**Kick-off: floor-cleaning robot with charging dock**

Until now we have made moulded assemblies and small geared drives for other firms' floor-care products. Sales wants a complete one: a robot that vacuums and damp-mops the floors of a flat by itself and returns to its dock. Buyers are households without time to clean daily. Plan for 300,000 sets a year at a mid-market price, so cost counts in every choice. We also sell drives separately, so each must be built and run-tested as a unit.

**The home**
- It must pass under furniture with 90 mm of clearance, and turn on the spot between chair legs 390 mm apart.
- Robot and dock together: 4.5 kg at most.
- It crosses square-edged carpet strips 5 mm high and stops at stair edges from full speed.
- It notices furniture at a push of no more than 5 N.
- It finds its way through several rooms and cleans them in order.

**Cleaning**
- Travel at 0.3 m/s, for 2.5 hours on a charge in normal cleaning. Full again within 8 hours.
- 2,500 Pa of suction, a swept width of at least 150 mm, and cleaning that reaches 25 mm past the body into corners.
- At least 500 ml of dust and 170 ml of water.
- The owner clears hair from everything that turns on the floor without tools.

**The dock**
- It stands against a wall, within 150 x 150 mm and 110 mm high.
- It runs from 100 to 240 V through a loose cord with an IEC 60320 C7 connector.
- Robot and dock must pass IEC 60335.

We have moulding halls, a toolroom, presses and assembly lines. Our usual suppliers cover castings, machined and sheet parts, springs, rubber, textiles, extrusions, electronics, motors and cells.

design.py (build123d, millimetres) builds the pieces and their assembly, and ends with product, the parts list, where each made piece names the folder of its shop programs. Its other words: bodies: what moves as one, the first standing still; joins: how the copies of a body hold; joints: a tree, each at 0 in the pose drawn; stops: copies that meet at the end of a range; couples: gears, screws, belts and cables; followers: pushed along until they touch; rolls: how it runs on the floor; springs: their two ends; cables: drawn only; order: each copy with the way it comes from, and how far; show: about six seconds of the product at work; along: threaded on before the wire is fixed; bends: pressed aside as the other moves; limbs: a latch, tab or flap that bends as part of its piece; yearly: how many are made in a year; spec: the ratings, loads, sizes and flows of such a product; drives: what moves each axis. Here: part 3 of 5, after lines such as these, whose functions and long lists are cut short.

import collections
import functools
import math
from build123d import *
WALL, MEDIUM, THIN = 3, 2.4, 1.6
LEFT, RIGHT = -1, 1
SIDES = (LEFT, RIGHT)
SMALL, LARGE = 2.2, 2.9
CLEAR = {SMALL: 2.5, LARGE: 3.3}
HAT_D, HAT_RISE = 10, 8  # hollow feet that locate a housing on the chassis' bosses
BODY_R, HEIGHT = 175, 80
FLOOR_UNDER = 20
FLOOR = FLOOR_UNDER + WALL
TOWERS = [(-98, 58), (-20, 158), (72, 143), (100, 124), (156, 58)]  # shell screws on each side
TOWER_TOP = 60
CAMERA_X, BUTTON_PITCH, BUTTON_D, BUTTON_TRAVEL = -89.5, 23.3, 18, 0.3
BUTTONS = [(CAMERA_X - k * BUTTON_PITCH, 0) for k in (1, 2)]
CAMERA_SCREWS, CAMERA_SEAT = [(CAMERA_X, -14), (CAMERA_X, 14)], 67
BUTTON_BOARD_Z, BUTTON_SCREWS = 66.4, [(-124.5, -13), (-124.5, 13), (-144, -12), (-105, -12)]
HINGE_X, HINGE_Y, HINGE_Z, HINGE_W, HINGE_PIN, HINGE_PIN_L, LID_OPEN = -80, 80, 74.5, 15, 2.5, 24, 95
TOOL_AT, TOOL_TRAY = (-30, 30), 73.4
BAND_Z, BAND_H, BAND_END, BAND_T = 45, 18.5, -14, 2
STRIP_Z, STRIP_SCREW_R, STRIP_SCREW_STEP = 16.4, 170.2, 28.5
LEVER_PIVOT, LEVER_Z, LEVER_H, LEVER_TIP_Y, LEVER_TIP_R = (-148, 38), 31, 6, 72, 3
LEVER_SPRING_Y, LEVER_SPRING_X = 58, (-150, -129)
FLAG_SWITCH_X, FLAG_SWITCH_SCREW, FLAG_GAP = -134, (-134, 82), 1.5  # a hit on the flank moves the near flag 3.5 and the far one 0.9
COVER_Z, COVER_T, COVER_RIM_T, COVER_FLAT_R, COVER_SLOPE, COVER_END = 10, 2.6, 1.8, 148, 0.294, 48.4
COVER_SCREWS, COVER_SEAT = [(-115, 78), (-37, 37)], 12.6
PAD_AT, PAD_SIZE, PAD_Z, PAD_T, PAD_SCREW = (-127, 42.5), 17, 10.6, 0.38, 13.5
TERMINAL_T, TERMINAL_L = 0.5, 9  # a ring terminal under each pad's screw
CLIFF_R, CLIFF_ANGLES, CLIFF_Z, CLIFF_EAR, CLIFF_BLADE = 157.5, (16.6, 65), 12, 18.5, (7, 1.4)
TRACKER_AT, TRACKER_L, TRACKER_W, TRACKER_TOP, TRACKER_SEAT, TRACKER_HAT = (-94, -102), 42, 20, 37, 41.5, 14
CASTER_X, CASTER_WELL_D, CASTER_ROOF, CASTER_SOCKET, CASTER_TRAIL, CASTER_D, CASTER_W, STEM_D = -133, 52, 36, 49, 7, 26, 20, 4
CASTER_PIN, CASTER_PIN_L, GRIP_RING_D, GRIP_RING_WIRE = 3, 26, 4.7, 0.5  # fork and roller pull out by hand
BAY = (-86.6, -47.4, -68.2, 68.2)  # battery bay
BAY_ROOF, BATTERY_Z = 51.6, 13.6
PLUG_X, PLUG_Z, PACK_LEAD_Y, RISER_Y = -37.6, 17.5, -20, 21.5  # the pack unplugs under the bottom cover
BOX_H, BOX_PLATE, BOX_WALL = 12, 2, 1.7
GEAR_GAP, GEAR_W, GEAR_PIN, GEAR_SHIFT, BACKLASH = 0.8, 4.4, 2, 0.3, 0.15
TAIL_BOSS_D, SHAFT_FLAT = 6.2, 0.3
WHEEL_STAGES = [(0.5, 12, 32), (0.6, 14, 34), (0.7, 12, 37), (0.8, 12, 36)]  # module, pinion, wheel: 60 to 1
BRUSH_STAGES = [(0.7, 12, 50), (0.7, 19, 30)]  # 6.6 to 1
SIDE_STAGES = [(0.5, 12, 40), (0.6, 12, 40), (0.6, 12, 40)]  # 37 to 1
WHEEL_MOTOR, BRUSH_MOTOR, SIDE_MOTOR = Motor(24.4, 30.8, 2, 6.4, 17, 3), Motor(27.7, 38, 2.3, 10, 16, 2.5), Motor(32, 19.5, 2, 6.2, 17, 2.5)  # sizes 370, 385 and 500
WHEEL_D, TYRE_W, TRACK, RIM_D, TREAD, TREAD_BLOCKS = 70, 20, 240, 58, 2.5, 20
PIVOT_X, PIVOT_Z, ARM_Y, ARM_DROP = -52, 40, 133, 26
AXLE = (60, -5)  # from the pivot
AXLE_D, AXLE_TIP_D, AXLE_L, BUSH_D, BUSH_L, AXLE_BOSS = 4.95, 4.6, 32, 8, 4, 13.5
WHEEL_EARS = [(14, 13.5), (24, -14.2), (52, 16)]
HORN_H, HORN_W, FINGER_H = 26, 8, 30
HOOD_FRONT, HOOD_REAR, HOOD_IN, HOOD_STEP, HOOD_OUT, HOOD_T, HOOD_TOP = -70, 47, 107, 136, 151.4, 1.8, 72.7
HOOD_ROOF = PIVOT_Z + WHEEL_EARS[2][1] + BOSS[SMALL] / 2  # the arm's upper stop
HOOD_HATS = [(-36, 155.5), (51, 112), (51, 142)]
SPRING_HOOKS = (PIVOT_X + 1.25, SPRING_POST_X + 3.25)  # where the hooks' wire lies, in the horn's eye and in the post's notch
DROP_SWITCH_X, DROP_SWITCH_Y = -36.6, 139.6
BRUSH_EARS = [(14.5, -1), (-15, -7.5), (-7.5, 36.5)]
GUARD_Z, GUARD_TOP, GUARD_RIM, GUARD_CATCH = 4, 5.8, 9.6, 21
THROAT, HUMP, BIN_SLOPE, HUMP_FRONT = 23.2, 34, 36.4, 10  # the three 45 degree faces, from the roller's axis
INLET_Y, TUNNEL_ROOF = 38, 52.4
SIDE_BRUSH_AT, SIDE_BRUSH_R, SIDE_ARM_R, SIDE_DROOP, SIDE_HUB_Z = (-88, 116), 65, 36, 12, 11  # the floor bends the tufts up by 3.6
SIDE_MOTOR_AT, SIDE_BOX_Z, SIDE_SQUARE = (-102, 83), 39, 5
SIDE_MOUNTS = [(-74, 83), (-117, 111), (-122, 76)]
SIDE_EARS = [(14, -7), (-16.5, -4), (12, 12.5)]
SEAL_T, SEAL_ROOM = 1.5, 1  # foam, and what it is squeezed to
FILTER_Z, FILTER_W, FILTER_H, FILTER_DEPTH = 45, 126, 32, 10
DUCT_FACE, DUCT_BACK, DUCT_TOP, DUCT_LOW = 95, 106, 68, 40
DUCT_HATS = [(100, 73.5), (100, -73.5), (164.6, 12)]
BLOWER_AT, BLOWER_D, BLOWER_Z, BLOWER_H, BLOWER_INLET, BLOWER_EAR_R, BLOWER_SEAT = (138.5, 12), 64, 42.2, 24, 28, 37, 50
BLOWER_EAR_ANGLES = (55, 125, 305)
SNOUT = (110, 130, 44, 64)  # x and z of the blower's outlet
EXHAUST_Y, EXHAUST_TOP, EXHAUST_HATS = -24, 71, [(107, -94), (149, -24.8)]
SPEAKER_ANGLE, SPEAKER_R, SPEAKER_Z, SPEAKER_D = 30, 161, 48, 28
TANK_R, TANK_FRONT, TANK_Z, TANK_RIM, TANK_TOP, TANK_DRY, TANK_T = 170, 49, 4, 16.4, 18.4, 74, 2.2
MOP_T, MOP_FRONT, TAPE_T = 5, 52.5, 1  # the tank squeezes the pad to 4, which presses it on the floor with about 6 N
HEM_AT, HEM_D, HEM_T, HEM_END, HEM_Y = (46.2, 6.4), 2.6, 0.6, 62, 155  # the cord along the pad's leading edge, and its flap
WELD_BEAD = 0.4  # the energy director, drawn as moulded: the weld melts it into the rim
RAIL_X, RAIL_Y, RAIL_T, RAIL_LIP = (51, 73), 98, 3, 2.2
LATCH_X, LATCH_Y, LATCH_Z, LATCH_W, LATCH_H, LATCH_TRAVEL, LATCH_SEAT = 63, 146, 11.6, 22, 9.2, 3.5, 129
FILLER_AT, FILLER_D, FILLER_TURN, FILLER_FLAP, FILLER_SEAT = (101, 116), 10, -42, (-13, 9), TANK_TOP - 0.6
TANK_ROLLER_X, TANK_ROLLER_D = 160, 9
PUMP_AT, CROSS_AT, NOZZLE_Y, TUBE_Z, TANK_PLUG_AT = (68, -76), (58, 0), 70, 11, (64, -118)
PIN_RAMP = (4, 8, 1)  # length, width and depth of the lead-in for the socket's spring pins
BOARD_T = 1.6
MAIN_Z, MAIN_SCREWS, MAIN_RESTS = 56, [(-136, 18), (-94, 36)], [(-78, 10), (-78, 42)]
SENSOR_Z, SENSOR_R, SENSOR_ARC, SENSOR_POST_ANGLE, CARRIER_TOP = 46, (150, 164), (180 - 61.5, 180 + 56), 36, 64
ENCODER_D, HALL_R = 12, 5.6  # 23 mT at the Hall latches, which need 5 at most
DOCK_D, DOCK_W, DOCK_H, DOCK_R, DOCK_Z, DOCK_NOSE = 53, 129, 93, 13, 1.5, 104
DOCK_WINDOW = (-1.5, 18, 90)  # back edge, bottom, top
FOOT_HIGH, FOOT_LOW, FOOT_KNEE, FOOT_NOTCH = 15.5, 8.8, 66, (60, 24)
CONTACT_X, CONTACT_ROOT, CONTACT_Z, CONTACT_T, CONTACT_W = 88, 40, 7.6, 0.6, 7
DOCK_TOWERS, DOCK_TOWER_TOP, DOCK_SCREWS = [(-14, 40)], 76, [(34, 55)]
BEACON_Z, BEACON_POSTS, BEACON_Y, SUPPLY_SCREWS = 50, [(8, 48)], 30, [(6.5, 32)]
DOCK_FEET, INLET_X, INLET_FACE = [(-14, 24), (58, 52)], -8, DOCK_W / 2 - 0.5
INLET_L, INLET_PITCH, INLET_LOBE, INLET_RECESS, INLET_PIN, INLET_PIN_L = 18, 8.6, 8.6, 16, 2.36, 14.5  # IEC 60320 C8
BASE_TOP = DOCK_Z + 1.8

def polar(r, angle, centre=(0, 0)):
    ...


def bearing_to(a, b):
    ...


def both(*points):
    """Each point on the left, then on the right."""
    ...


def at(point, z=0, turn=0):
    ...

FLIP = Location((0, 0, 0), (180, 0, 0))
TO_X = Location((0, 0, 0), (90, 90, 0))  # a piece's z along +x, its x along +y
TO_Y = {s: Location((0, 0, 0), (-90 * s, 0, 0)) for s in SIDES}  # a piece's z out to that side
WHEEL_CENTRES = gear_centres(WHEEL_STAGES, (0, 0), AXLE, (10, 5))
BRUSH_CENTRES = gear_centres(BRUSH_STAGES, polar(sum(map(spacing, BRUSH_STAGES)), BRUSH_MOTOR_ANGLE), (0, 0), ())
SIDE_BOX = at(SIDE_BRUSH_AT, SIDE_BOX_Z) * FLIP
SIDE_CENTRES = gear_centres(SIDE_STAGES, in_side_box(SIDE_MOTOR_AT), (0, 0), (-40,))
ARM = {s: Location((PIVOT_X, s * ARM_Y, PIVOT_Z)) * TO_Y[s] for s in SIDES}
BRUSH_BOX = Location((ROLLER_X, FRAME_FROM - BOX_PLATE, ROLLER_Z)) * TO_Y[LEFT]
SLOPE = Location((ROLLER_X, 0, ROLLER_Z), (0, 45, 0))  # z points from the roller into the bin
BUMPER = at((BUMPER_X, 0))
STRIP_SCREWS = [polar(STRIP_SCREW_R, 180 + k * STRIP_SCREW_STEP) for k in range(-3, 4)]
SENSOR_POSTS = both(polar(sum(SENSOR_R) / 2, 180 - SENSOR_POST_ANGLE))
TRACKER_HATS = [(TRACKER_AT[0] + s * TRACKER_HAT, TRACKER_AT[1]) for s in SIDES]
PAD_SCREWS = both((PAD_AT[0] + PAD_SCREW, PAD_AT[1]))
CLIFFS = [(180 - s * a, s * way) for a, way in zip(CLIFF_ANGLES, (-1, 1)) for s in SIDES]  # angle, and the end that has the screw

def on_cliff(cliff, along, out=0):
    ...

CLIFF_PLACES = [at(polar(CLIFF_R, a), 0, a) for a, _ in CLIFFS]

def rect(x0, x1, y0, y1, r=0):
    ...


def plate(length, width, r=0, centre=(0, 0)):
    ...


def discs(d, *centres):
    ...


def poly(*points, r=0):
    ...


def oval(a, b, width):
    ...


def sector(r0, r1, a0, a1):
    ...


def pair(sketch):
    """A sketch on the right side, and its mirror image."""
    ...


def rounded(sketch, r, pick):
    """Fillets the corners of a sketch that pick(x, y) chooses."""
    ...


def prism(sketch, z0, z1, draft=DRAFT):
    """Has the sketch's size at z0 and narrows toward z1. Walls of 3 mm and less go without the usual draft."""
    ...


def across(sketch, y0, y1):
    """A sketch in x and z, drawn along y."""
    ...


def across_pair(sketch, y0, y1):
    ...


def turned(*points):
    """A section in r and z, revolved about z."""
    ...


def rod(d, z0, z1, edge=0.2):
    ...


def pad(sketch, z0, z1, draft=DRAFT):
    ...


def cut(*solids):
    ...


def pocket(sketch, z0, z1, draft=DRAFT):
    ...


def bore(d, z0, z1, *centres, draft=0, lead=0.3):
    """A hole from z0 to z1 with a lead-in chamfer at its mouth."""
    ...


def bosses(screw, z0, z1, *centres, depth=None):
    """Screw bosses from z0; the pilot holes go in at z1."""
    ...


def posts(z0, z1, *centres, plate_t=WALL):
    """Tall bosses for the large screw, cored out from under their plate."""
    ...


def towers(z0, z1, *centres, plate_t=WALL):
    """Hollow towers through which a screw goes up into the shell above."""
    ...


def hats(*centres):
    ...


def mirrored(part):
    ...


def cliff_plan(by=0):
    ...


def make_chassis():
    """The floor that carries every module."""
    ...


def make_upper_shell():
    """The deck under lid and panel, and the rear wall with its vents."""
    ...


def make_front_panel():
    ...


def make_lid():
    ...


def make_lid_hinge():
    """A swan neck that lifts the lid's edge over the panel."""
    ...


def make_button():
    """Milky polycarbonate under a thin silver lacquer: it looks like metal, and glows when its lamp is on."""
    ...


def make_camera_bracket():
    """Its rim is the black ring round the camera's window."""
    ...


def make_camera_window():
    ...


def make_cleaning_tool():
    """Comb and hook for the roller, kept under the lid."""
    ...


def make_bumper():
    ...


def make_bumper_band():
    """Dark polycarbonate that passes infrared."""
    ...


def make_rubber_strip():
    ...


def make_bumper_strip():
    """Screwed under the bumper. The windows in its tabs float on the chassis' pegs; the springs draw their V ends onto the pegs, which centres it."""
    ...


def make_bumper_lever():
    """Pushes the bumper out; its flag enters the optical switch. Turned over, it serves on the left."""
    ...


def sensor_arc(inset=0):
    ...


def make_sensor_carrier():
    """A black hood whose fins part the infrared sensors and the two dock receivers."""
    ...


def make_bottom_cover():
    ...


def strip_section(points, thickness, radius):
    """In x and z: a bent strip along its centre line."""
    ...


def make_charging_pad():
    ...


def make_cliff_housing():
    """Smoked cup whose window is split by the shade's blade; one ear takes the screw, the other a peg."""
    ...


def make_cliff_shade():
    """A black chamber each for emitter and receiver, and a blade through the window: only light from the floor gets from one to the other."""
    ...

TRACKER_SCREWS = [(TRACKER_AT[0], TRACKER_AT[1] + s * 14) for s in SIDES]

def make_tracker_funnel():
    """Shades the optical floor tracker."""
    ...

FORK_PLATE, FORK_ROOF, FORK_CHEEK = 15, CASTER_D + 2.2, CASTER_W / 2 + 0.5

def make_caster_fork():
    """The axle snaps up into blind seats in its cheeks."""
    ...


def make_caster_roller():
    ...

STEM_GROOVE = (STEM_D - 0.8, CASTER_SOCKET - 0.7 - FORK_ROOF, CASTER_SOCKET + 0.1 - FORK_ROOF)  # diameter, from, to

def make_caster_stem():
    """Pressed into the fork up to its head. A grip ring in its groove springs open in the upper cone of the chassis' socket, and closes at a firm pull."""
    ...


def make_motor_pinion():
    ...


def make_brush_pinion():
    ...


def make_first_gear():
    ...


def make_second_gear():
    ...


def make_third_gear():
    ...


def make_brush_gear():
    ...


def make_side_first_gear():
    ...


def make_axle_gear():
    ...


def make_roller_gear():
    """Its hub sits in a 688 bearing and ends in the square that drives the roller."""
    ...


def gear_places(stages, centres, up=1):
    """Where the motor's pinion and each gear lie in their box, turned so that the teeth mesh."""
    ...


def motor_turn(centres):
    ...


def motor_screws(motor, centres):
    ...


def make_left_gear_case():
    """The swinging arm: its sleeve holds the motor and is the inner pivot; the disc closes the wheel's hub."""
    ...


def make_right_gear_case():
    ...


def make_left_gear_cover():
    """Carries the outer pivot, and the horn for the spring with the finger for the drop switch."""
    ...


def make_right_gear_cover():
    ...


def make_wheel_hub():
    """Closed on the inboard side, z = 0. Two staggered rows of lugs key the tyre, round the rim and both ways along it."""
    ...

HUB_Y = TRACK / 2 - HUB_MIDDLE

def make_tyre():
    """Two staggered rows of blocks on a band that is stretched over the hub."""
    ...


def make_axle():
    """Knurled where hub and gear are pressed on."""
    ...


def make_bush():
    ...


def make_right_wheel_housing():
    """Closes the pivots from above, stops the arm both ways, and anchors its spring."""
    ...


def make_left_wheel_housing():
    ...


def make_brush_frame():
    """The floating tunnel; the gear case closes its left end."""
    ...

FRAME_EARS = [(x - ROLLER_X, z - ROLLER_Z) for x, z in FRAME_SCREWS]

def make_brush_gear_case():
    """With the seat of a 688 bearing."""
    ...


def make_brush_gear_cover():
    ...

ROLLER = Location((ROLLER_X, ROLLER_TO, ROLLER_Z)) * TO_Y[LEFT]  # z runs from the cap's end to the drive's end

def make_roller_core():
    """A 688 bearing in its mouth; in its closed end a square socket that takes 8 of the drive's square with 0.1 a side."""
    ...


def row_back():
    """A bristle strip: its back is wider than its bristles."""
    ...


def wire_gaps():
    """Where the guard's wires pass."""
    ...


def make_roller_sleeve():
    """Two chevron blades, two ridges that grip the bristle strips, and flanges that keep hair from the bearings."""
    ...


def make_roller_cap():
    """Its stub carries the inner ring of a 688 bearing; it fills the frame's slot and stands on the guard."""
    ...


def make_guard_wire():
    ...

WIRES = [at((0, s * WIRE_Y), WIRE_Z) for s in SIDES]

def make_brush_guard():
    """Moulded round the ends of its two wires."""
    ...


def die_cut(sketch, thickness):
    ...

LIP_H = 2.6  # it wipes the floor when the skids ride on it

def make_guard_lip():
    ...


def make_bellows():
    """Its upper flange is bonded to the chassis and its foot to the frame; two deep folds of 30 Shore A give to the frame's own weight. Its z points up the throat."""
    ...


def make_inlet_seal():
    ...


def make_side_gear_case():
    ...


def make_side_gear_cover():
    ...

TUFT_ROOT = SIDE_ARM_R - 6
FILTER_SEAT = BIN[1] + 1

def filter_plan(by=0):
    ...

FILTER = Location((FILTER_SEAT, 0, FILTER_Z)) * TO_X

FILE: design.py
def make_inlet_flap():
    return die_cut(rect(-14, 11, -INLET_Y - 4, INLET_Y + 4, 3), 0.5)


def make_filter_frame():
    with BuildPart() as frame:
        pad(filter_plan(4), 0, 1.5)
        pad(filter_plan(), 0, -FILTER_DEPTH)
        pocket(filter_plan(-1.3), 1.5, 1.4 - FILTER_DEPTH)
        pocket(Sketch() + [plate(22.8, FILTER_H - 6, 1, (24.4 * k, 0)) for k in range(-2, 3)], -FILTER_DEPTH, 1.4 - FILTER_DEPTH)
    return frame.part


def make_filter_gasket():
    return die_cut(filter_plan(4) - filter_plan(-1), 4)


def make_filter_seal():
    """Squeezed from 2 to 1.4 in the bin's opening, so that no dust passes the filter by."""
    return die_cut(filter_plan(2) - filter_plan(), 3)


def intake_plans(inset=0):
    """The plenum behind the filter, and the channel under the blower."""
    x, y = BLOWER_AT
    return (rect(DUCT_FACE + inset, DUCT_BACK - inset, inset - 70, 70 - inset, 3.4 - inset),
            discs(45 - 2 * inset, BLOWER_AT) + rect(DUCT_BACK - 5, x, y - 22.5 + inset, y + 22.5 - inset))


def intake_body(inset=0):
    plenum, channel = intake_plans(inset)
    return prism(plenum, FLOOR, DUCT_TOP - inset) + prism(channel, FLOOR, DUCT_LOW - inset)


def intake_rim(by=0):
    return (Sketch() + intake_plans(-by)) - (Sketch() + intake_plans(MEDIUM + by))


def make_duct_gasket():
    return die_cut(intake_rim(), SEAL_T)


def grille():
    return [FILTER * prism(plate(19, FILTER_H - 3, 1.5, (20.8 * (k - 2.5), 0)), 0, DUCT_FACE + 4 - FILTER_SEAT, 0) for k in range(6)]


def make_intake_duct():
    """From the filter down under the blower; the chassis is its floor."""
    with BuildPart() as duct:
        add(intake_body())
        hats(*DUCT_HATS)
        lead_in = across(poly((DUCT_FACE, DUCT_TOP - 3.3), (DUCT_FACE + 2, DUCT_TOP + 0.2), (DUCT_FACE, DUCT_TOP + 0.2)), -80, 80)
        cut(intake_body(MEDIUM), lead_in, *grille())
        pocket(discs(BLOWER_INLET + 2, BLOWER_AT), DUCT_LOW, DUCT_LOW - MEDIUM)
    return duct.part


def make_blower_seal():
    return die_cut(discs(BLOWER_INLET + 14) - discs(BLOWER_INLET + 2), 3)


def exhaust_plan(inset=0, reach=BODY_R - WALL - 1):
    x = SNOUT[0] - 3.2 + inset
    return poly((x, EXHAUST_Y - inset), (135, EXHAUST_Y - inset), (200, -44 - inset), (200, -160), (128 + inset, -160), (x, -80)) & discs(2 * reach)


def snout_notch():
    return across(poly((SNOUT[0] - 0.7, 0), (SNOUT[1] + 0.7, 0), (SNOUT[1] + 0.1, SNOUT[3] + 0.1), (SNOUT[0] - 0.1, SNOUT[3] + 0.1)), EXHAUST_Y + 1, EXHAUST_Y - 3)


def make_exhaust_duct():
    """Leads the blower's air over the silencer to the vents."""
    with BuildPart() as duct:
        pad(exhaust_plan(), FLOOR, EXHAUST_TOP)
        hats(*EXHAUST_HATS)
        pocket(exhaust_plan(MEDIUM, 185), FLOOR, EXHAUST_TOP - MEDIUM)
        cut(snout_notch())
        tower = TOWERS[4][0], -TOWERS[4][1]
        pocket(oval(tower, polar(BODY_R, bearing_to((0, 0), tower)), 7.5), EXHAUST_TOP, EXHAUST_TOP - MEDIUM)
    return duct.part


def make_silencer():
    return die_cut(poly((113, -35), (146, -35), (146, -76), (127, -106), (113, -76), r=3), 10)


def make_battery_pad():
    return die_cut(plate(30, 100, 3), SEAL_T)


# Tank and mop
def tank_plan(inset=0):
    return rounded(discs(2 * (TANK_R - inset)) & rect(TANK_FRONT + inset, 200, -200, 200), 3 - inset, lambda x, y: abs(y) > 100)


def latch_notches():
    half = LATCH_W / 2 + 0.2
    return across_pair(rect(LATCH_X - half, LATCH_X + half, LATCH_Z - LATCH_H / 2 - 0.2, 30, 4.6), LATCH_Y - LATCH_TRAVEL - 1, TANK_R)


def rail_notches():
    return prism(pair(rect(TANK_FRONT - 1, TANK_FRONT + 4, RAIL_Y - 3.9, RAIL_Y + RAIL_T + 0.4)), TANK_RIM - RAIL_LIP - 0.5, TANK_RIM)


NOZZLES = [(CROSS_AT[0], -NOZZLE_Y), (CROSS_AT[0], NOZZLE_Y)]


def make_tank_bottom():
    """Nearly 200 ml of water behind the partition; pump, tubes and latches in the dry room ahead of it."""
    floor, roller = TANK_Z + TANK_T, (TANK_ROLLER_X, 0)
    with BuildPart() as tank:
        pad(tank_plan(), TANK_RIM, TANK_Z, 1)
        pocket(tank_plan(TANK_T) - rect(TANK_DRY, TANK_DRY + TANK_T, -200, 200), TANK_RIM, floor, 1)
        pad(Sketch() + [rect(100, 135, y - 0.9, y + 0.9) for y in (-70, -25, 25, 70)], floor, TANK_RIM)
        # Latch guides and spring seats
        pad(pair(rect(LATCH_X - 0.7, LATCH_X + 0.7, LATCH_Y - LATCH_TRAVEL, TANK_R - 13)), floor, LATCH_Z - LATCH_H / 2 - 0.2)
        pad(pair(rect(LATCH_X - 4.4, LATCH_X + 4.4, LATCH_SEAT - 1.6, LATCH_SEAT + 6)), floor, TANK_RIM)
        pocket(pair(rect(LATCH_X - 2.8, LATCH_X + 2.8, LATCH_SEAT - 0.05, LATCH_SEAT + 7)), TANK_RIM, floor)
        pad(pair(rect(LATCH_X - 0.7, LATCH_X + 0.7, LATCH_SEAT - 1, LATCH_SEAT + 6)), floor, LATCH_Z - 2.6)
        cut(latch_notches(), rail_notches())
        # The pump's inlet passes the partition in a grommet; three outlets wet the pad
        pocket(plate(4, 8, centre=(TANK_DRY + TANK_T / 2, PUMP_AT[1])), TANK_RIM, floor, 0)
        pad(plate(THIN, 4, centre=(TANK_DRY + 10, PUMP_AT[1])), floor, TUBE_Z + 1)  # keeps the pick-up on
        pad(discs(2.8, *((TANK_PLUG_AT[0] + s * 5, TANK_PLUG_AT[1]) for s in SIDES)), floor, TANK_TOP - 4)  # under the contacts
        pad(discs(5.4, CROSS_AT, *NOZZLES), floor, floor + 2)
        bore(2.44, floor + 2, TANK_Z, CROSS_AT, *NOZZLES)
        # Well and snap-in grooves of the rear roller
        pad(plate(TANK_ROLLER_D + 5, 10.2, 2, roller) + plate(4.8, 17, 1, roller), floor, TANK_ROLLER_D + 2.4)
        pad(plate(4.8, 17, 1, roller), TANK_Z, TANK_Z - 1.5)
        pocket(plate(TANK_ROLLER_D + 1.4, 6.6, 1, roller), TANK_Z - 1.5, TANK_ROLLER_D + 0.8)
        cut(across(discs(1.96, (TANK_ROLLER_X, TANK_ROLLER_D / 2)) + rect(TANK_ROLLER_X - 0.85, TANK_ROLLER_X + 0.85, 0, TANK_ROLLER_D / 2), -7.2, 7.2))
    return tank.part


def weld_bead():
    def room(inset):
        return rounded(discs(2 * (TANK_R - inset)) & rect(TANK_DRY + inset, 200, -200, 200), 2.4 - inset, lambda x, y: abs(y) > 100)

    outer, inner = (room(TANK_T / 2 + way * (WELD_BEAD + 0.05)) for way in SIDES)
    return prism(outer, TANK_RIM, TANK_RIM - WELD_BEAD, 45) - prism(inner, TANK_RIM, TANK_RIM - WELD_BEAD, -45)


def filler_flap(by=0, nail=0):
    return oval((FILLER_FLAP[0], 0), (FILLER_FLAP[1] + nail, 0), 14 + 2 * by)


def make_tank_top():
    hook_slot = rect(LATCH_X - 7.2, LATCH_X - 0.8, LATCH_Y - LATCH_TRAVEL, LATCH_Y + 4)
    length, width, depth = PIN_RAMP
    ramp = poly((TANK_FRONT, TANK_TOP - depth), (TANK_FRONT + length, TANK_TOP), (TANK_FRONT, TANK_TOP))
    with BuildPart() as top:
        pad(tank_plan(), TANK_RIM, TANK_TOP)
        # A tongue locates it for ultrasonic welding, and a bead runs over the middle of the rim, from the pump's grommet round the water room and back to it
        add(weld_bead() - prism(plate(4, 9, centre=(TANK_DRY + TANK_T / 2, PUMP_AT[1])), TANK_RIM, TANK_RIM - 1))
        pad(sector(TANK_R - TANK_T - 1.3, TANK_R - TANK_T - 0.1, -60, 60) + rect(TANK_DRY + TANK_T + 0.1, TANK_DRY + TANK_T + 1.3, -60, 140), TANK_RIM, TANK_RIM - 1.5)
        pad(discs(FILLER_D + 3, FILLER_AT), TANK_RIM, TANK_RIM - 2.5)
        pocket(at(FILLER_AT, 0, FILLER_TURN) * filler_flap(0.5, 4), TANK_TOP, FILLER_SEAT)
        bore(FILLER_D, FILLER_SEAT, TANK_RIM - 2.5, FILLER_AT, lead=0.5)
        pocket(pair(rect(TANK_FRONT - 1, RAIL_X[1], RAIL_Y - 0.2, RAIL_Y + RAIL_T + 0.2)) + pair(hook_slot) + plate(12, 6, centre=TANK_PLUG_AT), TANK_RIM, TANK_TOP)
        # As the tank slides on, a ramp lifts the spring pins onto its top
        cut(across(ramp, TANK_PLUG_AT[1] - width / 2, TANK_PLUG_AT[1] + width / 2))
    return top.part


@functools.cache
def make_left_tank_latch():
    """The oval button in the tank's corner; its z points outward, its hook up."""
    def rim(by):
        return across(discs(2 * (TANK_R + by), (-LATCH_X, -LATCH_Y)), -20, 20)

    with BuildPart() as latch:
        add(prism(plate(LATCH_W, LATCH_H, 4.4), 0, 18) & rim(0.4))
        cut(prism(plate(LATCH_W - 2.8, LATCH_H - 2.8, 3) - plate(1.4, 20), 0, 17) & rim(-1.2))
        pad(plate(1.4, 3.6), 0, -2.5)
        add(across(poly((-7, 0), (-1, 0), (-1, 4), (-3.4, 4), (-7, 0.6)), LATCH_H / 2 - 1, FLOOR_UNDER - 0.3 - LATCH_Z))
    return latch.part


def make_right_tank_latch():
    return mirrored(make_left_tank_latch())


def make_filler_plug():
    with BuildPart() as plug:
        pad(filler_flap(), 0, 1.2)
        add(turned((0, 0), (FILLER_D / 2 + 0.25, 0), (FILLER_D / 2 + 0.25, -3.4), (FILLER_D / 2 - 0.5, -4.4), (FILLER_D / 2 - 1.6, -4.4), (FILLER_D / 2 - 1.7, -0.2), (0, -0.2)))
        pocket(discs(1.4), 1.2, -1)  # air vent
    return plug.part


def make_tank_roller():
    with BuildPart() as roller:
        r = TANK_ROLLER_D / 2
        add(turned((1.1, 0), (1.15, -3), (r - 0.6, -3), (r - 0.1, -2.2), (r, 0), (r - 0.1, 2.2), (r - 0.6, 3), (1.15, 3)))
    return roller.part


def mop_rail_section():
    """In x and z: a slit tube for the cord of the pad's hem, on a back that is bonded to the tank's front."""
    def wall(z):
        return TANK_FRONT + (TANK_RIM - z) * math.tan(math.radians(1)), z

    x, z = HEM_AT
    back = poly((x, z + 1.2), (x + 1.4, z - 0.6), wall(z - 0.6), wall(z + 2.8), (x, z + 2.8))
    slit = at(HEM_AT, 0, -50) * rect(0, 4, -0.7, 0.7)
    return (discs(5.6, HEM_AT) + back) - discs(HEM_D + 0.5, HEM_AT) - slit


def make_mop_rail():
    with BuildPart() as rail:
        add(across(mop_rail_section(), -HEM_Y, HEM_Y))
    return rail.part


def make_mop_pad():
    """Microfibre."""
    outline = (discs(2 * TANK_R - 4) & rect(MOP_FRONT, 200, -200, 200)) - oval((TANK_ROLLER_X + 2, 0), (200, 0), 36)
    return die_cut(rounded(outline, 4, lambda x, y: abs(y) > 100 or x > TANK_R - 5), MOP_T)


# Dock
def tower_plan(inset=0, taper=0):
    x, y = DOCK_D / 2 - inset, DOCK_W / 2 - inset
    return poly((-x, -y - taper), (x, taper - y), (x, y - taper), (-x, y + taper), r=DOCK_R - inset)


def tower_body(inset=0, taper=0, top=DOCK_H):
    return prism(tower_plan(inset, taper), DOCK_Z, top)


def foot_plan(inset=0):
    return rounded(rect(0, DOCK_NOSE - inset, inset - DOCK_W / 2, DOCK_W / 2 - inset), 18 - inset, lambda x, y: x > 50)


def caster_notch(by=0):
    return rect(FOOT_NOTCH[0] - by, 200, -FOOT_NOTCH[1] - by, FOOT_NOTCH[1] + by, 12 + by)


def foot_body(inset=0):
    profile = poly((-5, 0), (110, 0), (110, 1.6 - inset), (96 - inset / 3, FOOT_LOW - inset), (FOOT_KNEE, FOOT_LOW - inset), (DOCK_D / 2 - 6, FOOT_HIGH - inset), (-5, FOOT_HIGH - inset))
    return (prism(foot_plan(inset), DOCK_Z, 20) & across(profile, -100, 100)) - prism(caster_notch(1.1 * inset), DOCK_Z, 20, -28)


def window_zone(gap=0):
    back, low, high = DOCK_WINDOW
    return across(poly((back + gap, low + gap), (60, low + gap), (60, high - gap), (back + gap + 0.9, high - gap), r=3), -100, 100)

def inlet_notch():
    return across(poly((INLET_X - 5.8, 0), (INLET_X + 5.8, 0), (INLET_X + 5.5, BASE_TOP + 21), (INLET_X - 5.5, BASE_TOP + 21)), DOCK_W / 2 - 5, DOCK_W / 2 + 1)


def beam_holes():
    return [TO_X * prism(plate(14, 12, 2, (y, BEACON_Z + 6)), 15, 40, 0) for y in (-BEACON_Y, 0, BEACON_Y)]


def contact_holes():
    return pair(rect(CONTACT_X - 8, CONTACT_X + 7.5, PAD_AT[1] - CONTACT_W / 2 - 0.6, PAD_AT[1] + CONTACT_W / 2 + 0.6, 1))


def make_dock_body():
    with BuildPart() as dock:
        add(tower_body())
        fillet(dock.edges().group_by(Axis.Z)[-1], 1.5)
        add(foot_body())
        cut(window_zone() - tower_body(BAND_T, 0.4))
        rear = prism(rect(-40, DOCK_WINDOW[0] - 2, -80, 80), DOCK_Z, DOCK_H)
        cut(tower_body(MEDIUM, top=DOCK_H - MEDIUM) & rear, tower_body(BAND_T + 1.9, top=DOCK_H - MEDIUM), foot_body(1.8) & prism(rect(DOCK_WINDOW[0], 200, -80, 80), 0, 20, 0))
        pocket(tower_plan(1.8), DOCK_Z, BASE_TOP)
        # Beam holes, contact holes, the mains inlet's notch and the screw bosses
        cut(*beam_holes(), inlet_notch(), prism(contact_holes(), DOCK_Z, 20, 0))
        bosses(LARGE, DOCK_H - MEDIUM, DOCK_TOWER_TOP, *both(*DOCK_TOWERS))
        bosses(SMALL, FOOT_HIGH - 3, BASE_TOP + 1.2, *both(*DOCK_SCREWS), depth=6.4)
    return dock.part


def make_dock_window():
    """Dark polycarbonate that passes infrared."""
    with BuildPart() as window:
        add(tower_body())
        add(window_zone(0.1), mode=Mode.INTERSECT)
        cut(tower_body(BAND_T, 0.4))
    return window.part


def make_dock_base():
    with BuildPart() as base:
        pad((tower_plan(2.1) + (foot_plan(2.1) & rect(0, DOCK_NOSE - 3, -100, 100))) - caster_notch(3.4), DOCK_Z, BASE_TOP)
        pad(discs(8, *both(*DOCK_SCREWS)), BASE_TOP, BASE_TOP + 1.2)
        pocket(discs(4.8, *both(*DOCK_SCREWS)), DOCK_Z, BASE_TOP - 0.2)
        pocket(discs(CLEAR[SMALL], *both(*DOCK_SCREWS)), BASE_TOP - 0.2, BASE_TOP + 1.2)
        towers(BASE_TOP, DOCK_TOWER_TOP, *both(*DOCK_TOWERS), plate_t=BASE_TOP - DOCK_Z)
        posts(BASE_TOP, BEACON_Z, *both(*BEACON_POSTS), plate_t=BASE_TOP - DOCK_Z)
        bosses(LARGE, BASE_TOP, BASE_TOP + 8, *both(*SUPPLY_SCREWS))
        bosses(SMALL, BASE_TOP, CONTACT_Z, *both((CONTACT_ROOT, PAD_AT[1])), depth=CONTACT_Z - DOCK_Z)
        pad(pair(plate(1.4, CONTACT_W + 3, centre=(CONTACT_ROOT + 7, PAD_AT[1]))), BASE_TOP, CONTACT_Z)
        pad(pair(plate(2, 1.2, centre=(CONTACT_ROOT + 7, PAD_AT[1] - CONTACT_W / 2 - 0.8)) + plate(2, 1.2, centre=(CONTACT_ROOT + 7, PAD_AT[1] + CONTACT_W / 2 + 0.8))), BASE_TOP, CONTACT_Z + 1)
        with Locations((INLET_X, INLET_FACE)):
            pad(rect(-9.6, 9.6, -17, -9) - rect(-5.6, 5.6, -18, 0) - rect(-7.1, 7.1, -14.1, -12.5), BASE_TOP, BASE_TOP + 18)
    return base.part


CONTACT_LOW = BASE_TOP + 1.2 + CONTACT_T  # cranked down, the leaf has room to rise 2 mm and to sink 1
CONTACT_LINE = [(x, z - CONTACT_T / 2) for x, z in ((CONTACT_ROOT - 4, CONTACT_Z + CONTACT_T), (CONTACT_ROOT + 10, CONTACT_Z + CONTACT_T), (CONTACT_ROOT + 16, CONTACT_LOW),
                                                    (CONTACT_X - 7, CONTACT_LOW), (CONTACT_X - 3, PAD_Z), (CONTACT_X + 3, PAD_Z), (CONTACT_X + 6.5, CONTACT_LOW + 0.6))]


def make_dock_contact():
    """A leaf spring, as the robot's pad presses it down."""
    with BuildPart() as contact:
        add(TO_Y[LEFT] * strip_section(CONTACT_LINE, CONTACT_T, 2 * CONTACT_T))
        add(prism(plate(300, CONTACT_W), 0, 20, 0), mode=Mode.INTERSECT)
        pocket(discs(CLEAR[SMALL], (CONTACT_ROOT, 0)), CONTACT_Z - 1, CONTACT_Z + 1)
    return contact.part


def make_dock_baffle():
    """Narrows the two centre beams that the robot steers between."""
    (x, y), roof = BEACON_POSTS[0], 10
    with BuildPart() as baffle:
        pad(rect(x - 6, x + 12, -y - 4.7, y + 4.7, 2), roof, roof + THIN)
        pad(Sketch() + [rect(x, x + 12, fin - 0.7, fin + 0.7) for fin in (-14, 0, 14)] + discs(9.4, *both((x, y))), roof, 0)
        pocket(discs(6.4, *both((x, y))), roof + THIN, 2)
        pocket(discs(CLEAR[LARGE], *both((x, y))), 0, 2)
    return baffle.part


# Bare circuit boards
def make_main_board():
    outline = poly((-66, -65), (-66, 65), (-128, 65), (-144, 30), (-144, -30), (-128, -65), r=2)
    return die_cut(outline - pair(oval(TOWERS[0], (TOWERS[0][0], 80), 12)) - discs(3.2, *both(*MAIN_SCREWS)), BOARD_T)


def make_sensor_board():
    return die_cut(sensor_arc() - discs(3.2, *SENSOR_POSTS), BOARD_T)


def make_button_board():
    return die_cut(rect(-148, -101, -17, 17, 2) - discs(CLEAR[SMALL], *BUTTON_SCREWS), BOARD_T)


def make_cliff_board():
    return die_cut(cliff_plan(-1.2), 1)


MOTOR_TABS = 9


def make_encoder_board():
    return die_cut(discs(WHEEL_MOTOR.d) - discs(TAIL_BOSS_D + 0.4), 1)


def make_beacon_board():
    (x, y), = BEACON_POSTS
    return die_cut(rect(x - 15, x + 11, -y - 5, y + 5, 2) - discs(3.2, *both((x, y))), BOARD_T)


WHEEL_SPRING = (1, 6, 63, 74, SPRING_HOOKS[1] - SPRING_HOOKS[0])  # from hook to hook; it pulls 20 N, which is 8.7 N at the tyre
LEVER_SPRING = (0.45, 5, 11, 28, LEVER_SPRING_X[1] - LEVER_SPRING_X[0])
LATCH_SPRING = (0.45, 5, 9, 23, LATCH_Y - LATCH_SEAT)


def coil(wire, outer, coils, free, fitted):
    with BuildPart() as spring:
        extrude(discs(outer) - discs(outer - 2 * wire), fitted)
    return spring.part


def make_wheel_spring():
    """An open hook at each end of the coils."""
    wire, outer, _, _, fitted = WHEEL_SPRING
    loop = outer - wire
    with BuildPart() as spring:
        with BuildSketch(Plane.XY.offset(loop / 2)):
            with Locations((loop / 2, 0)):
                Circle(wire / 2)
        revolve(axis=Axis((0, 0, loop / 2), (0, 1, 0)), revolution_arc=240)
        mirror(about=Plane.XY.offset(fitted / 2))
        pad(discs(outer) - discs(outer - 2 * wire), loop - wire / 2, fitted - loop + wire / 2, 0)
        add(prism(plate(2 * outer, 2 * outer), 0, fitted, 0), mode=Mode.INTERSECT)
    return spring.part


def make_lever_spring():
    return coil(*LEVER_SPRING)


def make_latch_spring():
    return coil(*LATCH_SPRING)


# Bought parts
def pan_screw(d, length, head_d, head_h, point):
    tip = [(0, -length), (0.1 * d, -length), (d / 2, 0.8 * d - length)] if point else [(0, -length), (d / 2 - 0.3, -length), (d / 2, 0.3 - length)]
    with BuildPart() as screw:
        add(turned(*tip, (d / 2, 0), (head_d / 2, 0), (head_d / 2, 0.55 * head_h), (0.33 * head_d, head_h), (0, head_h)))
        pocket(plate(0.55 * head_d, 0.12 * head_d) + plate(0.12 * head_d, 0.55 * head_d), head_h, 0.45 * head_h)
    return screw.part


@functools.cache
def tapping_screw(d, length):
    return pan_screw(d, length, round(1.9 * d, 1), round(0.83 * d, 2), True)


def bought(*solids, less=()):
    with BuildPart() as part:
        add(list(solids))
        if less:
            cut(*less)
    return part.part


def slab(sketch, z0, z1):
    return prism(sketch, z0, z1, 0)


def motor_can(motor):
    """Face at z = 0 with two tapped holes."""
    tail = -motor.length
    tags = [] if motor is WHEEL_MOTOR else [slab(pair(plate(2, 0.5, centre=(0, MOTOR_TABS))), tail, tail - 3)]
    return bought(rod(motor.d, tail, 0, 0.6), rod(motor.boss, -1, 1.8), rod(TAIL_BOSS_D, tail - 1.5, tail + 1), *tags,
                  less=[slab(discs(motor.shaft + 0.06), tail - 2, 2), slab(discs(motor.screw, *both((0, motor.holes / 2))), 0, -4)])


def motor_shaft(motor, tail=1):
    return bought(rod(motor.shaft, -motor.length - tail, BOX_PLATE + BOX_H - 0.6), less=[slab(rect(motor.shaft / 2 - SHAFT_FLAT, 2, -2, 2), 6, 20)])


def ring(outer, inner, z0, z1):
    return bought(slab(discs(outer) - discs(inner), z0, z1))


def blower_housing():
    x0, x1 = (x - BLOWER_AT[0] for x in SNOUT[:2])
    z0, z1 = (z - BLOWER_Z for z in SNOUT[2:])
    ears, seat = [polar(BLOWER_EAR_R, a) for a in BLOWER_EAR_ANGLES], BLOWER_SEAT + 2 - BLOWER_Z
    return bought(rod(BLOWER_D, 0, BLOWER_H, 1.5), slab(rect(x0, x1, -42, 0), z0, z1), slab(Sketch() + [oval((0, 0), p, 8) for p in ears], seat, seat + 2),
                  slab(plate(30, 30, 6), BLOWER_H, BLOWER_H + 2), rod(12, BLOWER_H, BLOWER_H + 4.5), slab(rect(-13, -7, 3, 13), BLOWER_H, BLOWER_H + 5),
                  less=[slab(discs(BLOWER_D - 4), 2, BLOWER_H - 8), slab(rect(x0 + 1.5, x1 - 1.5, -43, -5), z0 + 1.5, BLOWER_H - 8), slab(discs(BLOWER_INLET), 0, 2),
                        slab(discs(3.06), 2, BLOWER_H + 3), slab(discs(CLEAR[LARGE], *ears), seat, seat + 2)])


def blower_impeller():
    blades = [at((0, 0), 0, 40 * k) * oval((13, 0), polar(24, 35), 1) for k in range(9)]
    return bought(rod(3, 10, BLOWER_H + 2.9), slab(discs(52), 14, 15.5), slab(Sketch() + blades, 4, 14), slab(discs(52) - discs(BLOWER_INLET - 2), 2.8, 4))


def flag_switch():
    """A slotted optical switch with one lug; the flag passes along x."""
    lug = FLAG_SWITCH_SCREW[1] - LEVER_TIP_Y
    return bought(slab(plate(6, 13), -4, 4), slab(oval((0, 6), (0, lug), 5), -3, -1.4), slab(plate(6, 13), FLOOR - LEVER_Z, -4),
                  less=[slab(plate(8, 4), -3.6, 5), slab(discs(CLEAR[SMALL], (0, lug)), -4, 0)])


def tuft(bent=True):
    """As the floor bends it, or straight as it lies in the mould."""
    droop = math.radians(SIDE_DROOP)
    end, knee = SIDE_BRUSH_R / math.cos(droop), SIDE_ARM_R + 12
    with BuildPart() as bristles:
        add(slab(discs(2.2), TUFT_ROOT, SIDE_ARM_R + 1))
        for z, thick, wide in ((SIDE_ARM_R + 0.5, 2.4, 2.8), (knee, 2.1, 5.6), (end, 1.6, 10)):
            lift = max((z * math.sin(droop) - SIDE_HUB_Z) / math.cos(droop) + thick / 2, 0) if bent else 0
            with BuildSketch(Plane((-lift, 0, z))):
                RectangleRounded(thick, wide, 0.35 * thick)
        loft(ruled=True)
    return bristles.part


def bristle_row():
    return bought(*row_back(), less=wire_gaps())


def mop_hem():
    """Piping: its flap leaves the rail's slit and wraps the pad's leading edge."""
    knee = polar((HEM_AT[1] - HEM_T / 2) / math.sin(math.radians(50)), -50, HEM_AT)
    return bought(across(discs(HEM_D, HEM_AT) + oval(HEM_AT, knee, HEM_T) + oval(knee, (HEM_END, knee[1]), HEM_T), -HEM_Y, HEM_Y))


def ring_terminal():
    """Its barrel points along +y."""
    return bought(slab(discs(4.8) + rect(-1.2, 1.2, 0, 6), 0, -TERMINAL_T), Location((0, 0, -1.2)) * TO_Y[RIGHT] * rod(2.4, 4.6, TERMINAL_L), less=[slab(discs(2.3), 0, -1)])


def pump():
    port, spigot = TUBE_Z - TANK_Z - TANK_T, TANK_DRY + 5 - PUMP_AT[0]
    return bought(slab(plate(11, 32, 2), 0, 10), Location((2.5, 15, port)) * TO_Y[RIGHT] * rod(2, 0, 5), Location((0, 0, port)) * TO_X * rod(3, 0, spigot))


def pick_up():
    """Draws from just over the tank's floor."""
    mouth = TANK_Z + TANK_T + 0.6
    return bought(slab(rect(0, 6, -3, 3, 1), mouth, TUBE_Z + 3), less=[at((-1, 0), TUBE_Z) * TO_X * rod(2.92, 0, 4.6), slab(discs(2, (3.6, 0)), mouth, TUBE_Z + 0.8)])


def tube_fitting(*ways):
    """Barbs at tube height, and a spigot down through the tank's floor."""
    foot = TANK_Z + TANK_T + 2
    barbs = [at((0, 0), TUBE_Z, way) * TO_X for way in ways]
    return bought(rod(2.5, TANK_Z + 0.2, foot + 1), rod(4, foot, TUBE_Z + 2), *(barb * rod(2, 0, 4.5) for barb in barbs),
                  less=[slab(discs(1.2), TANK_Z, TUBE_Z + 0.8), *(barb * slab(discs(1), 0, 5) for barb in barbs)])


def mains_inlet():
    """IEC 60320 C8, standing on end: its face is y = 0, and its flange slides into the base's holder."""
    height = 21
    poles = [(0, (height + s * INLET_PITCH) / 2) for s in SIDES]
    mouth = discs(INLET_LOBE, *poles) + plate(4, INLET_PITCH, centre=(0, height / 2))
    recess = across(mouth, -INLET_RECESS, 1) - across(discs(INLET_PIN, *poles), -INLET_L, INLET_PIN_L - INLET_RECESS)
    return bought(slab(rect(-5.5, 5.5, -INLET_L, 0) + rect(-7, 7, -14, -12.6), 0, height), less=[recess])


# Where the copies lie
def hand(side):
    return "left" if side == LEFT else "right"


def in_arm(side, point, z=0):
    return ARM[side] * at((point[0], -side * point[1]), z)


def from_above(points, z):
    return [at(p, z) for p in points]


def from_below(points, z):
    return [at(p, z) * FLIP for p in points]


WHEEL_GEARS = {s: [ARM[s] * place for place in gear_places(WHEEL_STAGES, WHEEL_CENTRES, -s)] for s in SIDES}
BRUSH_GEARS = [BRUSH_BOX * place for place in gear_places(BRUSH_STAGES, BRUSH_CENTRES)]
SIDE_GEARS = [SIDE_BOX * place for place in gear_places(SIDE_STAGES, SIDE_CENTRES)]
PINION_TO_FACE = Location((0, 0, GEAR_GAP + GEAR_W + 0.2 - BOX_H - BOX_PLATE))
WHEEL_MOTORS = {s: ARM[s] * at((0, 0), -BOX_PLATE, -s * motor_turn(WHEEL_CENTRES)) for s in SIDES}
BRUSH_MOTOR_PLACE = BRUSH_BOX * at(BRUSH_CENTRES[0], -BOX_PLATE, motor_turn(BRUSH_CENTRES))
SIDE_MOTOR_PLACE = SIDE_BOX * at(SIDE_CENTRES[0], -BOX_PLATE, motor_turn(SIDE_CENTRES))
HORN_Y, SPRING_Z = ARM_Y + BOX_H + BOX_PLATE / 2, PIVOT_Z + HORN_H
LEVERS = {LEFT: at(both(LEVER_PIVOT)[0], LEVER_Z) * FLIP, RIGHT: at(LEVER_PIVOT, LEVER_Z)}
CASTER_AXLE = (CASTER_X + CASTER_TRAIL, 0, CASTER_D / 2)
TANK_AXLE = (TANK_ROLLER_X, 0, TANK_ROLLER_D / 2)
SIDE_BRUSH = at(SIDE_BRUSH_AT)
BLOWER = at(BLOWER_AT, BLOWER_Z)
SWITCH_Z = BUTTON_BOARD_Z + BOARD_T
MAIN_TOP = MAIN_Z + BOARD_T
PUMP_PLACE = at(PUMP_AT, TANK_Z + TANK_T)

if __name__ == "__main__":
    wheel_can, wheel_shaft, pinion = motor_can(WHEEL_MOTOR), motor_shaft(WHEEL_MOTOR, 6), make_motor_pinion()
    first, second, third, axle_gear = make_first_gear(), make_second_gear(), make_third_gear(), make_axle_gear()
    gear_pin, bush, axle, hub, tyre = bought(rod(GEAR_PIN, 0, 14)), make_bush(), make_axle(), make_wheel_hub(), make_tyre()
    motor_screw, small, large, long = pan_screw(2.5, 5, 5, 2.1, False), tapping_screw(SMALL, 6.5), tapping_screw(LARGE, 9.5), tapping_screw(LARGE, 13)
    inner_ring, outer_ring = ring(10.6, 8, 0, 5), ring(16, 10.7, 0, 5)
    encoder, encoder_disc, wheel_spring = make_encoder_board(), ring(ENCODER_D, WHEEL_MOTOR.shaft - 0.04, 0, 2.5), make_wheel_spring()
    drop_switch = bought(slab(rect(0, 6.5, -2.9, 2.9), 0, 12.8), slab(rect(-0.6, 0, -1.5, 1.5), 11.6, 12.8))
    drop_lever = bought(across(poly((-0.6, 12.8), (-0.9, 12.8), (-0.9, 11.6), (-2.3, 1.8), (-2, 1.8), (-0.6, 11.6)), -1.5, 1.5))
    cliff_housing, cliff_shade, cliff_board = make_cliff_housing(), make_cliff_shade(), make_cliff_board()
    charging_pad, terminal = make_charging_pad(), ring_terminal()
    grip_ring = bought(Torus((GRIP_RING_D - GRIP_RING_WIRE) / 2, GRIP_RING_WIRE / 2), less=[slab(rect(0, 4, -1.2, 1.2), -1, 1)])
    lever, lever_spring, optical_switch, washer = make_bumper_lever(), make_lever_spring(), flag_switch(), ring(7, 3.2, 0, 0.5)
    hinge, hinge_pin, button, latch_spring = make_lid_hinge(), bought(rod(HINGE_PIN, 0, HINGE_PIN_L)), make_button(), make_latch_spring()
    key_switch = bought(slab(plate(6, 6), 0, 3.5), less=[slab(discs(3.6), 2 - BUTTON_TRAVEL, 4)])
    plunger, damper, row, bristles, guard_wire = bought(rod(3.5, 2, 5)), ring(7, 3.2, 0, 2), bristle_row(), tuft(), make_guard_wire()
    nozzle, tape, contact = tube_fitting(90), bought(slab(plate(20, 40, 2), TANK_Z - TAPE_T, TANK_Z)), make_dock_contact()
    foot = bought(turned((0, 0), (5, 0), (4.2, -DOCK_Z), (0, -DOCK_Z)))
    battery = bought(TO_Y[RIGHT] * slab(plate(38, 38, 9), -67.5, 67.5))
    camera = bought(slab(plate(17, 34, 2), -1.2, 0), slab(plate(9.4, 9.4), 0, 4), rod(11, 4, 13.4, 1.2), less=[slab(discs(CLEAR[SMALL], *both((0, CAMERA_SCREWS[1][1]))), -2, 0)])
    tracker = bought(slab(plate(16, 34, 3), 0, 1.2), slab(discs(8, *both((0, 5.5))), 0, -6), less=[slab(discs(CLEAR[SMALL], *both((0, 14))), 0, 2)])
    speaker = bought(turned((0, 0), (SPEAKER_D / 2, 0), (SPEAKER_D / 2, 5), (SPEAKER_D / 2 - 1.5, 5), (5, 3.2), (0, 4)))
    pleats = [(k * 3 - 60, 0.6 if k % 2 else -7.4) for k in range(41)]
    media = bought(across(poly(*pleats, *((x, z + 0.8) for x, z in pleats[::-1])), -14.55, 14.55))
    spring_pins = bought(slab(plate(12.08, 6.08), FLOOR_UNDER, FLOOR + 3), slab(plate(14, 8), FLOOR_UNDER - 0.8, FLOOR_UNDER), slab(discs(1.6, *both((0, 1.6))), TANK_TOP, FLOOR_UNDER))
    supply = bought(slab(plate(28, 54, 2), 0, 28), slab(oval(*both((0, SUPPLY_SCREWS[0][1])), 7), 8, 10), less=[slab(discs(CLEAR[LARGE], *both((0, SUPPLY_SCREWS[0][1]))), 8, 10)])

    assembly = Compound(children=[
        Location() * make_chassis(),  # Chassis-1
        Location() * make_upper_shell(),  # Upper shell-1
        *[p * long for p in from_below(both(*TOWERS), TOWER_TOP - 2)],  # Shell screw
        Location() * make_front_panel(),  # Front panel-1
        Location() * make_lid(),  # Lid-1
        *[Location((HINGE_X, s * HINGE_Y, HINGE_Z)) * TO_Y[LEFT] * hinge for s in SIDES],  # Lid hinge
        *[Location((HINGE_X, s * HINGE_Y + HINGE_PIN_L / 2, HINGE_Z)) * TO_Y[LEFT] * hinge_pin for s in SIDES],  # Hinge pin
        *[p * button for p in from_above(BUTTONS, HEIGHT)],  # Button
        at((0, 0), BUTTON_BOARD_Z) * make_button_board(),  # Button board-1
        *[p * key_switch for p in from_above(BUTTONS, SWITCH_Z)],  # Key switch
        *[p * plunger for p in from_above(BUTTONS, SWITCH_Z)],  # Key plunger
        *[p * small for p in from_below(BUTTON_SCREWS, BUTTON_BOARD_Z)],  # Button board screw
        at((CAMERA_X, 0)) * make_camera_bracket(),  # Camera bracket-1
        at((CAMERA_X, 0), HEIGHT - 1.2) * make_camera_window(),  # Camera window-1
        at((CAMERA_X, 0), CAMERA_SEAT - 2) * camera,  # Camera-1
        *[p * tapping_screw(SMALL, 9.5) for p in from_below(CAMERA_SCREWS, CAMERA_SEAT - 3.2)],  # Camera screw
        at(TOOL_AT, TOOL_TRAY) * make_cleaning_tool(),  # Cleaning tool-1
        BUMPER * make_bumper(),  # Bumper-1
        BUMPER * make_bumper_band(),  # Bumper band-1
        BUMPER * make_rubber_strip(),  # Rubber strip-1
        BUMPER * make_bumper_strip(),  # Bumper strip-1
        *[BUMPER * p * small for p in from_below(STRIP_SCREWS, STRIP_Z + 1.3)],  # Strip screw
        *[LEVERS[s] * lever for s in SIDES],  # Bumper lever
        *[p * washer for p in from_above(both(LEVER_PIVOT), LEVER_Z + LEVER_H / 2 + 0.2)],  # Lever washer
        *[p * small for p in from_above(both(LEVER_PIVOT), LEVER_Z + LEVER_H / 2 + 0.7)],  # Lever screw
        *[Location((LEVER_SPRING_X[0], s * LEVER_SPRING_Y, LEVER_Z)) * TO_X * lever_spring for s in SIDES],  # Lever spring
        *[at((FLAG_SWITCH_X, s * LEVER_TIP_Y), LEVER_Z, 90 - 90 * s) * optical_switch for s in SIDES],  # Bumper switch
        *[p * small for p in from_above(both(FLAG_SWITCH_SCREW), LEVER_Z - 1.4)],  # Switch screw
        at((0, 0), SENSOR_Z) * make_sensor_board(),  # Sensor board-1
        Location() * make_sensor_carrier(),  # Sensor carrier-1
        *[p * long for p in from_above(SENSOR_POSTS, SENSOR_Z + BOARD_T + 2)],  # Carrier screw
        at((0, 0), MAIN_Z) * make_main_board(),  # Main board-1
        *[p * large for p in from_above(both(*MAIN_SCREWS), MAIN_TOP)],  # Board screw
        Location((sum(BAY[:2]) / 2, 0, BATTERY_Z + 19)) * battery,  # Battery-1
        at((PLUG_X, 7), PLUG_Z) * bought(slab(plate(10, 14), -2.5, 2.5), less=[slab(rect(-4.3, 4.3, -7, 0), -1.7, 1.7)]),  # Battery socket-1
        at((PLUG_X, 0), PLUG_Z) * bought(slab(rect(-4.25, 4.25, 0, 7), -1.65, 1.65), slab(rect(-4.8, 4.8, -8, 0), -2, 2)),  # Battery plug-1
        at((sum(BAY[:2]) / 2, 0), COVER_Z + COVER_T) * make_battery_pad(),  # Battery pad-1
        Location() * make_bottom_cover(),  # Bottom cover-1
        *[p * large for p in from_below(both(*COVER_SCREWS), COVER_SEAT)],  # Cover screw
        *[p * charging_pad for p in from_above(both(PAD_AT), 0)],  # Charging pad
        *[at(p, FLOOR_UNDER - PAD_T, 90 - 90 * s) * terminal for p, s in zip(PAD_SCREWS, SIDES)],  # Pad terminal
        *[p * small for p in from_below(PAD_SCREWS, FLOOR_UNDER - PAD_T - TERMINAL_T)],  # Pad screw
        *[p * cliff_housing for p in CLIFF_PLACES],  # Cliff housing
        *[p * cliff_shade for p in CLIFF_PLACES],  # Cliff shade
        *[p * at((0, 0), FLOOR_UNDER - 0.05) * FLIP * cliff_board for p in CLIFF_PLACES],  # Cliff board
        *[p * small for p in from_below([on_cliff(c, CLIFF_EAR) for c in CLIFFS], FLOOR_UNDER - THIN)],  # Cliff screw
        Location() * make_tracker_funnel(),  # Tracker funnel-1
        *[p * large for p in from_above(TRACKER_HATS, FLOOR + HAT_RISE + 2)],  # Funnel screw
        at(TRACKER_AT, TRACKER_SEAT) * tracker,  # Floor tracker-1
        *[p * small for p in from_above(TRACKER_SCREWS, TRACKER_SEAT + 1.2)],  # Tracker screw
        at((CASTER_X, 0)) * make_caster_fork(),  # Caster fork-1
        at((CASTER_X, 0), FORK_ROOF) * make_caster_stem(),  # Caster stem-1
        at((CASTER_X, 0), FORK_ROOF + STEM_GROOVE[2] - GRIP_RING_WIRE / 2) * grip_ring,  # Grip ring-1
        Location(CASTER_AXLE) * TO_Y[LEFT] * make_caster_roller(),  # Caster roller-1
        Location(CASTER_AXLE) * TO_Y[LEFT] * at((0, 0), -CASTER_PIN_L / 2) * bought(rod(CASTER_PIN, 0, CASTER_PIN_L, 0.3)),  # Caster axle-1
        ARM[LEFT] * make_left_gear_case(),  # Left gear case-1
        ARM[RIGHT] * make_right_gear_case(),  # Right gear case-1
        in_arm(LEFT, (0, 0), BOX_H) * make_left_gear_cover(),  # Left gear cover-1
        in_arm(RIGHT, (0, 0), BOX_H) * make_right_gear_cover(),  # Right gear cover-1
        Location() * make_left_wheel_housing(),  # Left wheel housing-1
        Location() * make_right_wheel_housing(),  # Right wheel housing-1
        *[p * large for p in from_above(both(*HOOD_HATS), FLOOR + HAT_RISE + 2)],  # Housing screw
        *[WHEEL_MOTORS[s] * wheel_can for s in SIDES],  # Wheel motor
        *[WHEEL_GEARS[s][0] * PINION_TO_FACE * wheel_shaft for s in SIDES],  # Wheel rotor
        *[WHEEL_MOTORS[s] * at((0, 0), -WHEEL_MOTOR.length) * FLIP * encoder for s in SIDES],  # Encoder board
        *[WHEEL_MOTORS[s] * at((0, 0), -WHEEL_MOTOR.length - 5.8) * encoder_disc for s in SIDES],  # Encoder disc
        *[in_arm(s, p) * pan_screw(3, 5, 5.6, 2.4, False) for s in SIDES for p in motor_screws(WHEEL_MOTOR, WHEEL_CENTRES)],  # Wheel motor screw
        *[BRUSH_BOX * at(p) * motor_screw for p in motor_screws(BRUSH_MOTOR, BRUSH_CENTRES)],  # Motor screw
        *[SIDE_BOX * at(p) * motor_screw for p in motor_screws(SIDE_MOTOR, SIDE_CENTRES)],  # Motor screw
        *[gears[0] * pinion for gears in (*WHEEL_GEARS.values(), SIDE_GEARS)],  # Motor pinion
        *[WHEEL_GEARS[s][1] * first for s in SIDES],  # First gear
        *[WHEEL_GEARS[s][2] * second for s in SIDES],  # Second gear
        *[WHEEL_GEARS[s][3] * third for s in SIDES],  # Third gear
        *[WHEEL_GEARS[s][4] * axle_gear for s in SIDES],  # Axle gear
        *[in_arm(s, p, -1) * gear_pin for s in SIDES for p in WHEEL_CENTRES[1:-1]],  # Gear pin
        *[box * at(p, -1) * gear_pin for box, centres in ((BRUSH_BOX, BRUSH_CENTRES), (SIDE_BOX, SIDE_CENTRES)) for p in centres[1:-1]],  # Gear pin
        *[in_arm(s, p, BOX_H + BOX_PLATE) * tapping_screw(SMALL, 9.5) for s in SIDES for p in WHEEL_EARS],  # Case screw
        *[box * at(p, BOX_H + BOX_PLATE) * tapping_screw(SMALL, 9.5) for box, ears in ((BRUSH_BOX, BRUSH_EARS), (SIDE_BOX, SIDE_EARS)) for p in ears],  # Case screw
        *[in_arm(s, AXLE, z) * bush for s in SIDES for z in (-AXLE_BOSS, 0.5 - BUSH_L)],  # Bush
        *[in_arm(s, AXLE, HUB_Y + 1.2 - ARM_Y) * axle for s in SIDES],  # Axle
        *[in_arm(s, AXLE, HUB_Y - ARM_Y) * hub for s in SIDES],  # Wheel hub
        *[in_arm(s, AXLE, TRACK / 2 - ARM_Y) * tyre for s in SIDES],  # Tyre
        *[Location((SPRING_HOOKS[0], s * HORN_Y, SPRING_Z)) * TO_X * wheel_spring for s in SIDES],  # Wheel spring
        *[at((DROP_SWITCH_X, s * DROP_SWITCH_Y), HOOD_ROOF + HOOD_T) * drop_switch for s in SIDES],  # Drop switch
        *[at((DROP_SWITCH_X, s * DROP_SWITCH_Y), HOOD_ROOF + HOOD_T) * drop_lever for s in SIDES],  # Drop switch lever
        Location() * make_brush_frame(),  # Brush frame-1
        BRUSH_BOX * make_brush_gear_case(),  # Brush gear case-1
        BRUSH_BOX * at((0, 0), BOX_H) * make_brush_gear_cover(),  # Brush gear cover-1
        *[BRUSH_BOX * at(p) * small for p in FRAME_EARS],  # Frame screw
        BRUSH_MOTOR_PLACE * motor_can(BRUSH_MOTOR),  # Brush motor-1
        BRUSH_GEARS[0] * PINION_TO_FACE * motor_shaft(BRUSH_MOTOR),  # Brush rotor-1
        BRUSH_GEARS[0] * make_brush_pinion(),  # Brush pinion-1
        BRUSH_GEARS[1] * make_brush_gear(),  # Brush gear-1
        BRUSH_GEARS[2] * at((0, 0), GEAR_W) * FLIP * make_roller_gear(),  # Roller gear-1
        *[p * inner_ring for p in (BRUSH_BOX * at((0, 0), -5.2), ROLLER)],  # Bearing inner ring
        *[p * outer_ring for p in (BRUSH_BOX * at((0, 0), -5.2), ROLLER)],  # Bearing outer ring
        ROLLER * make_roller_core(),  # Roller core-1
        ROLLER * make_roller_sleeve(),  # Roller sleeve-1
        *[ROLLER * at((0, 0), 0, turn) * row for turn in (90, 270)],  # Bristle row
        ROLLER * make_roller_cap(),  # Roller cap-1
        Location() * make_brush_guard(),  # Brush guard-1
        *[p * guard_wire for p in WIRES],  # Guard wire

        Location((21.4, 0, GUARD_Z - LIP_H)) * TO_X * make_guard_lip(),  # Guard lip-1
        SLOPE * make_bellows(),  # Bellows-1
        SLOPE * at((0, 0), HUMP + 1) * make_inlet_seal(),  # Inlet seal-1
        SIDE_BOX * make_side_gear_case(),  # Side gear case-1
        SIDE_BOX * at((0, 0), BOX_H) * make_side_gear_cover(),  # Side gear cover-1
        *[p * large for p in from_above(SIDE_MOUNTS, SIDE_BOX_Z + BOX_PLATE)],  # Mount screw
        SIDE_MOTOR_PLACE * motor_can(SIDE_MOTOR),  # Side motor-1
        SIDE_GEARS[0] * PINION_TO_FACE * motor_shaft(SIDE_MOTOR),  # Side rotor-1
        SIDE_GEARS[1] * make_side_first_gear(),  # Side first gear-1
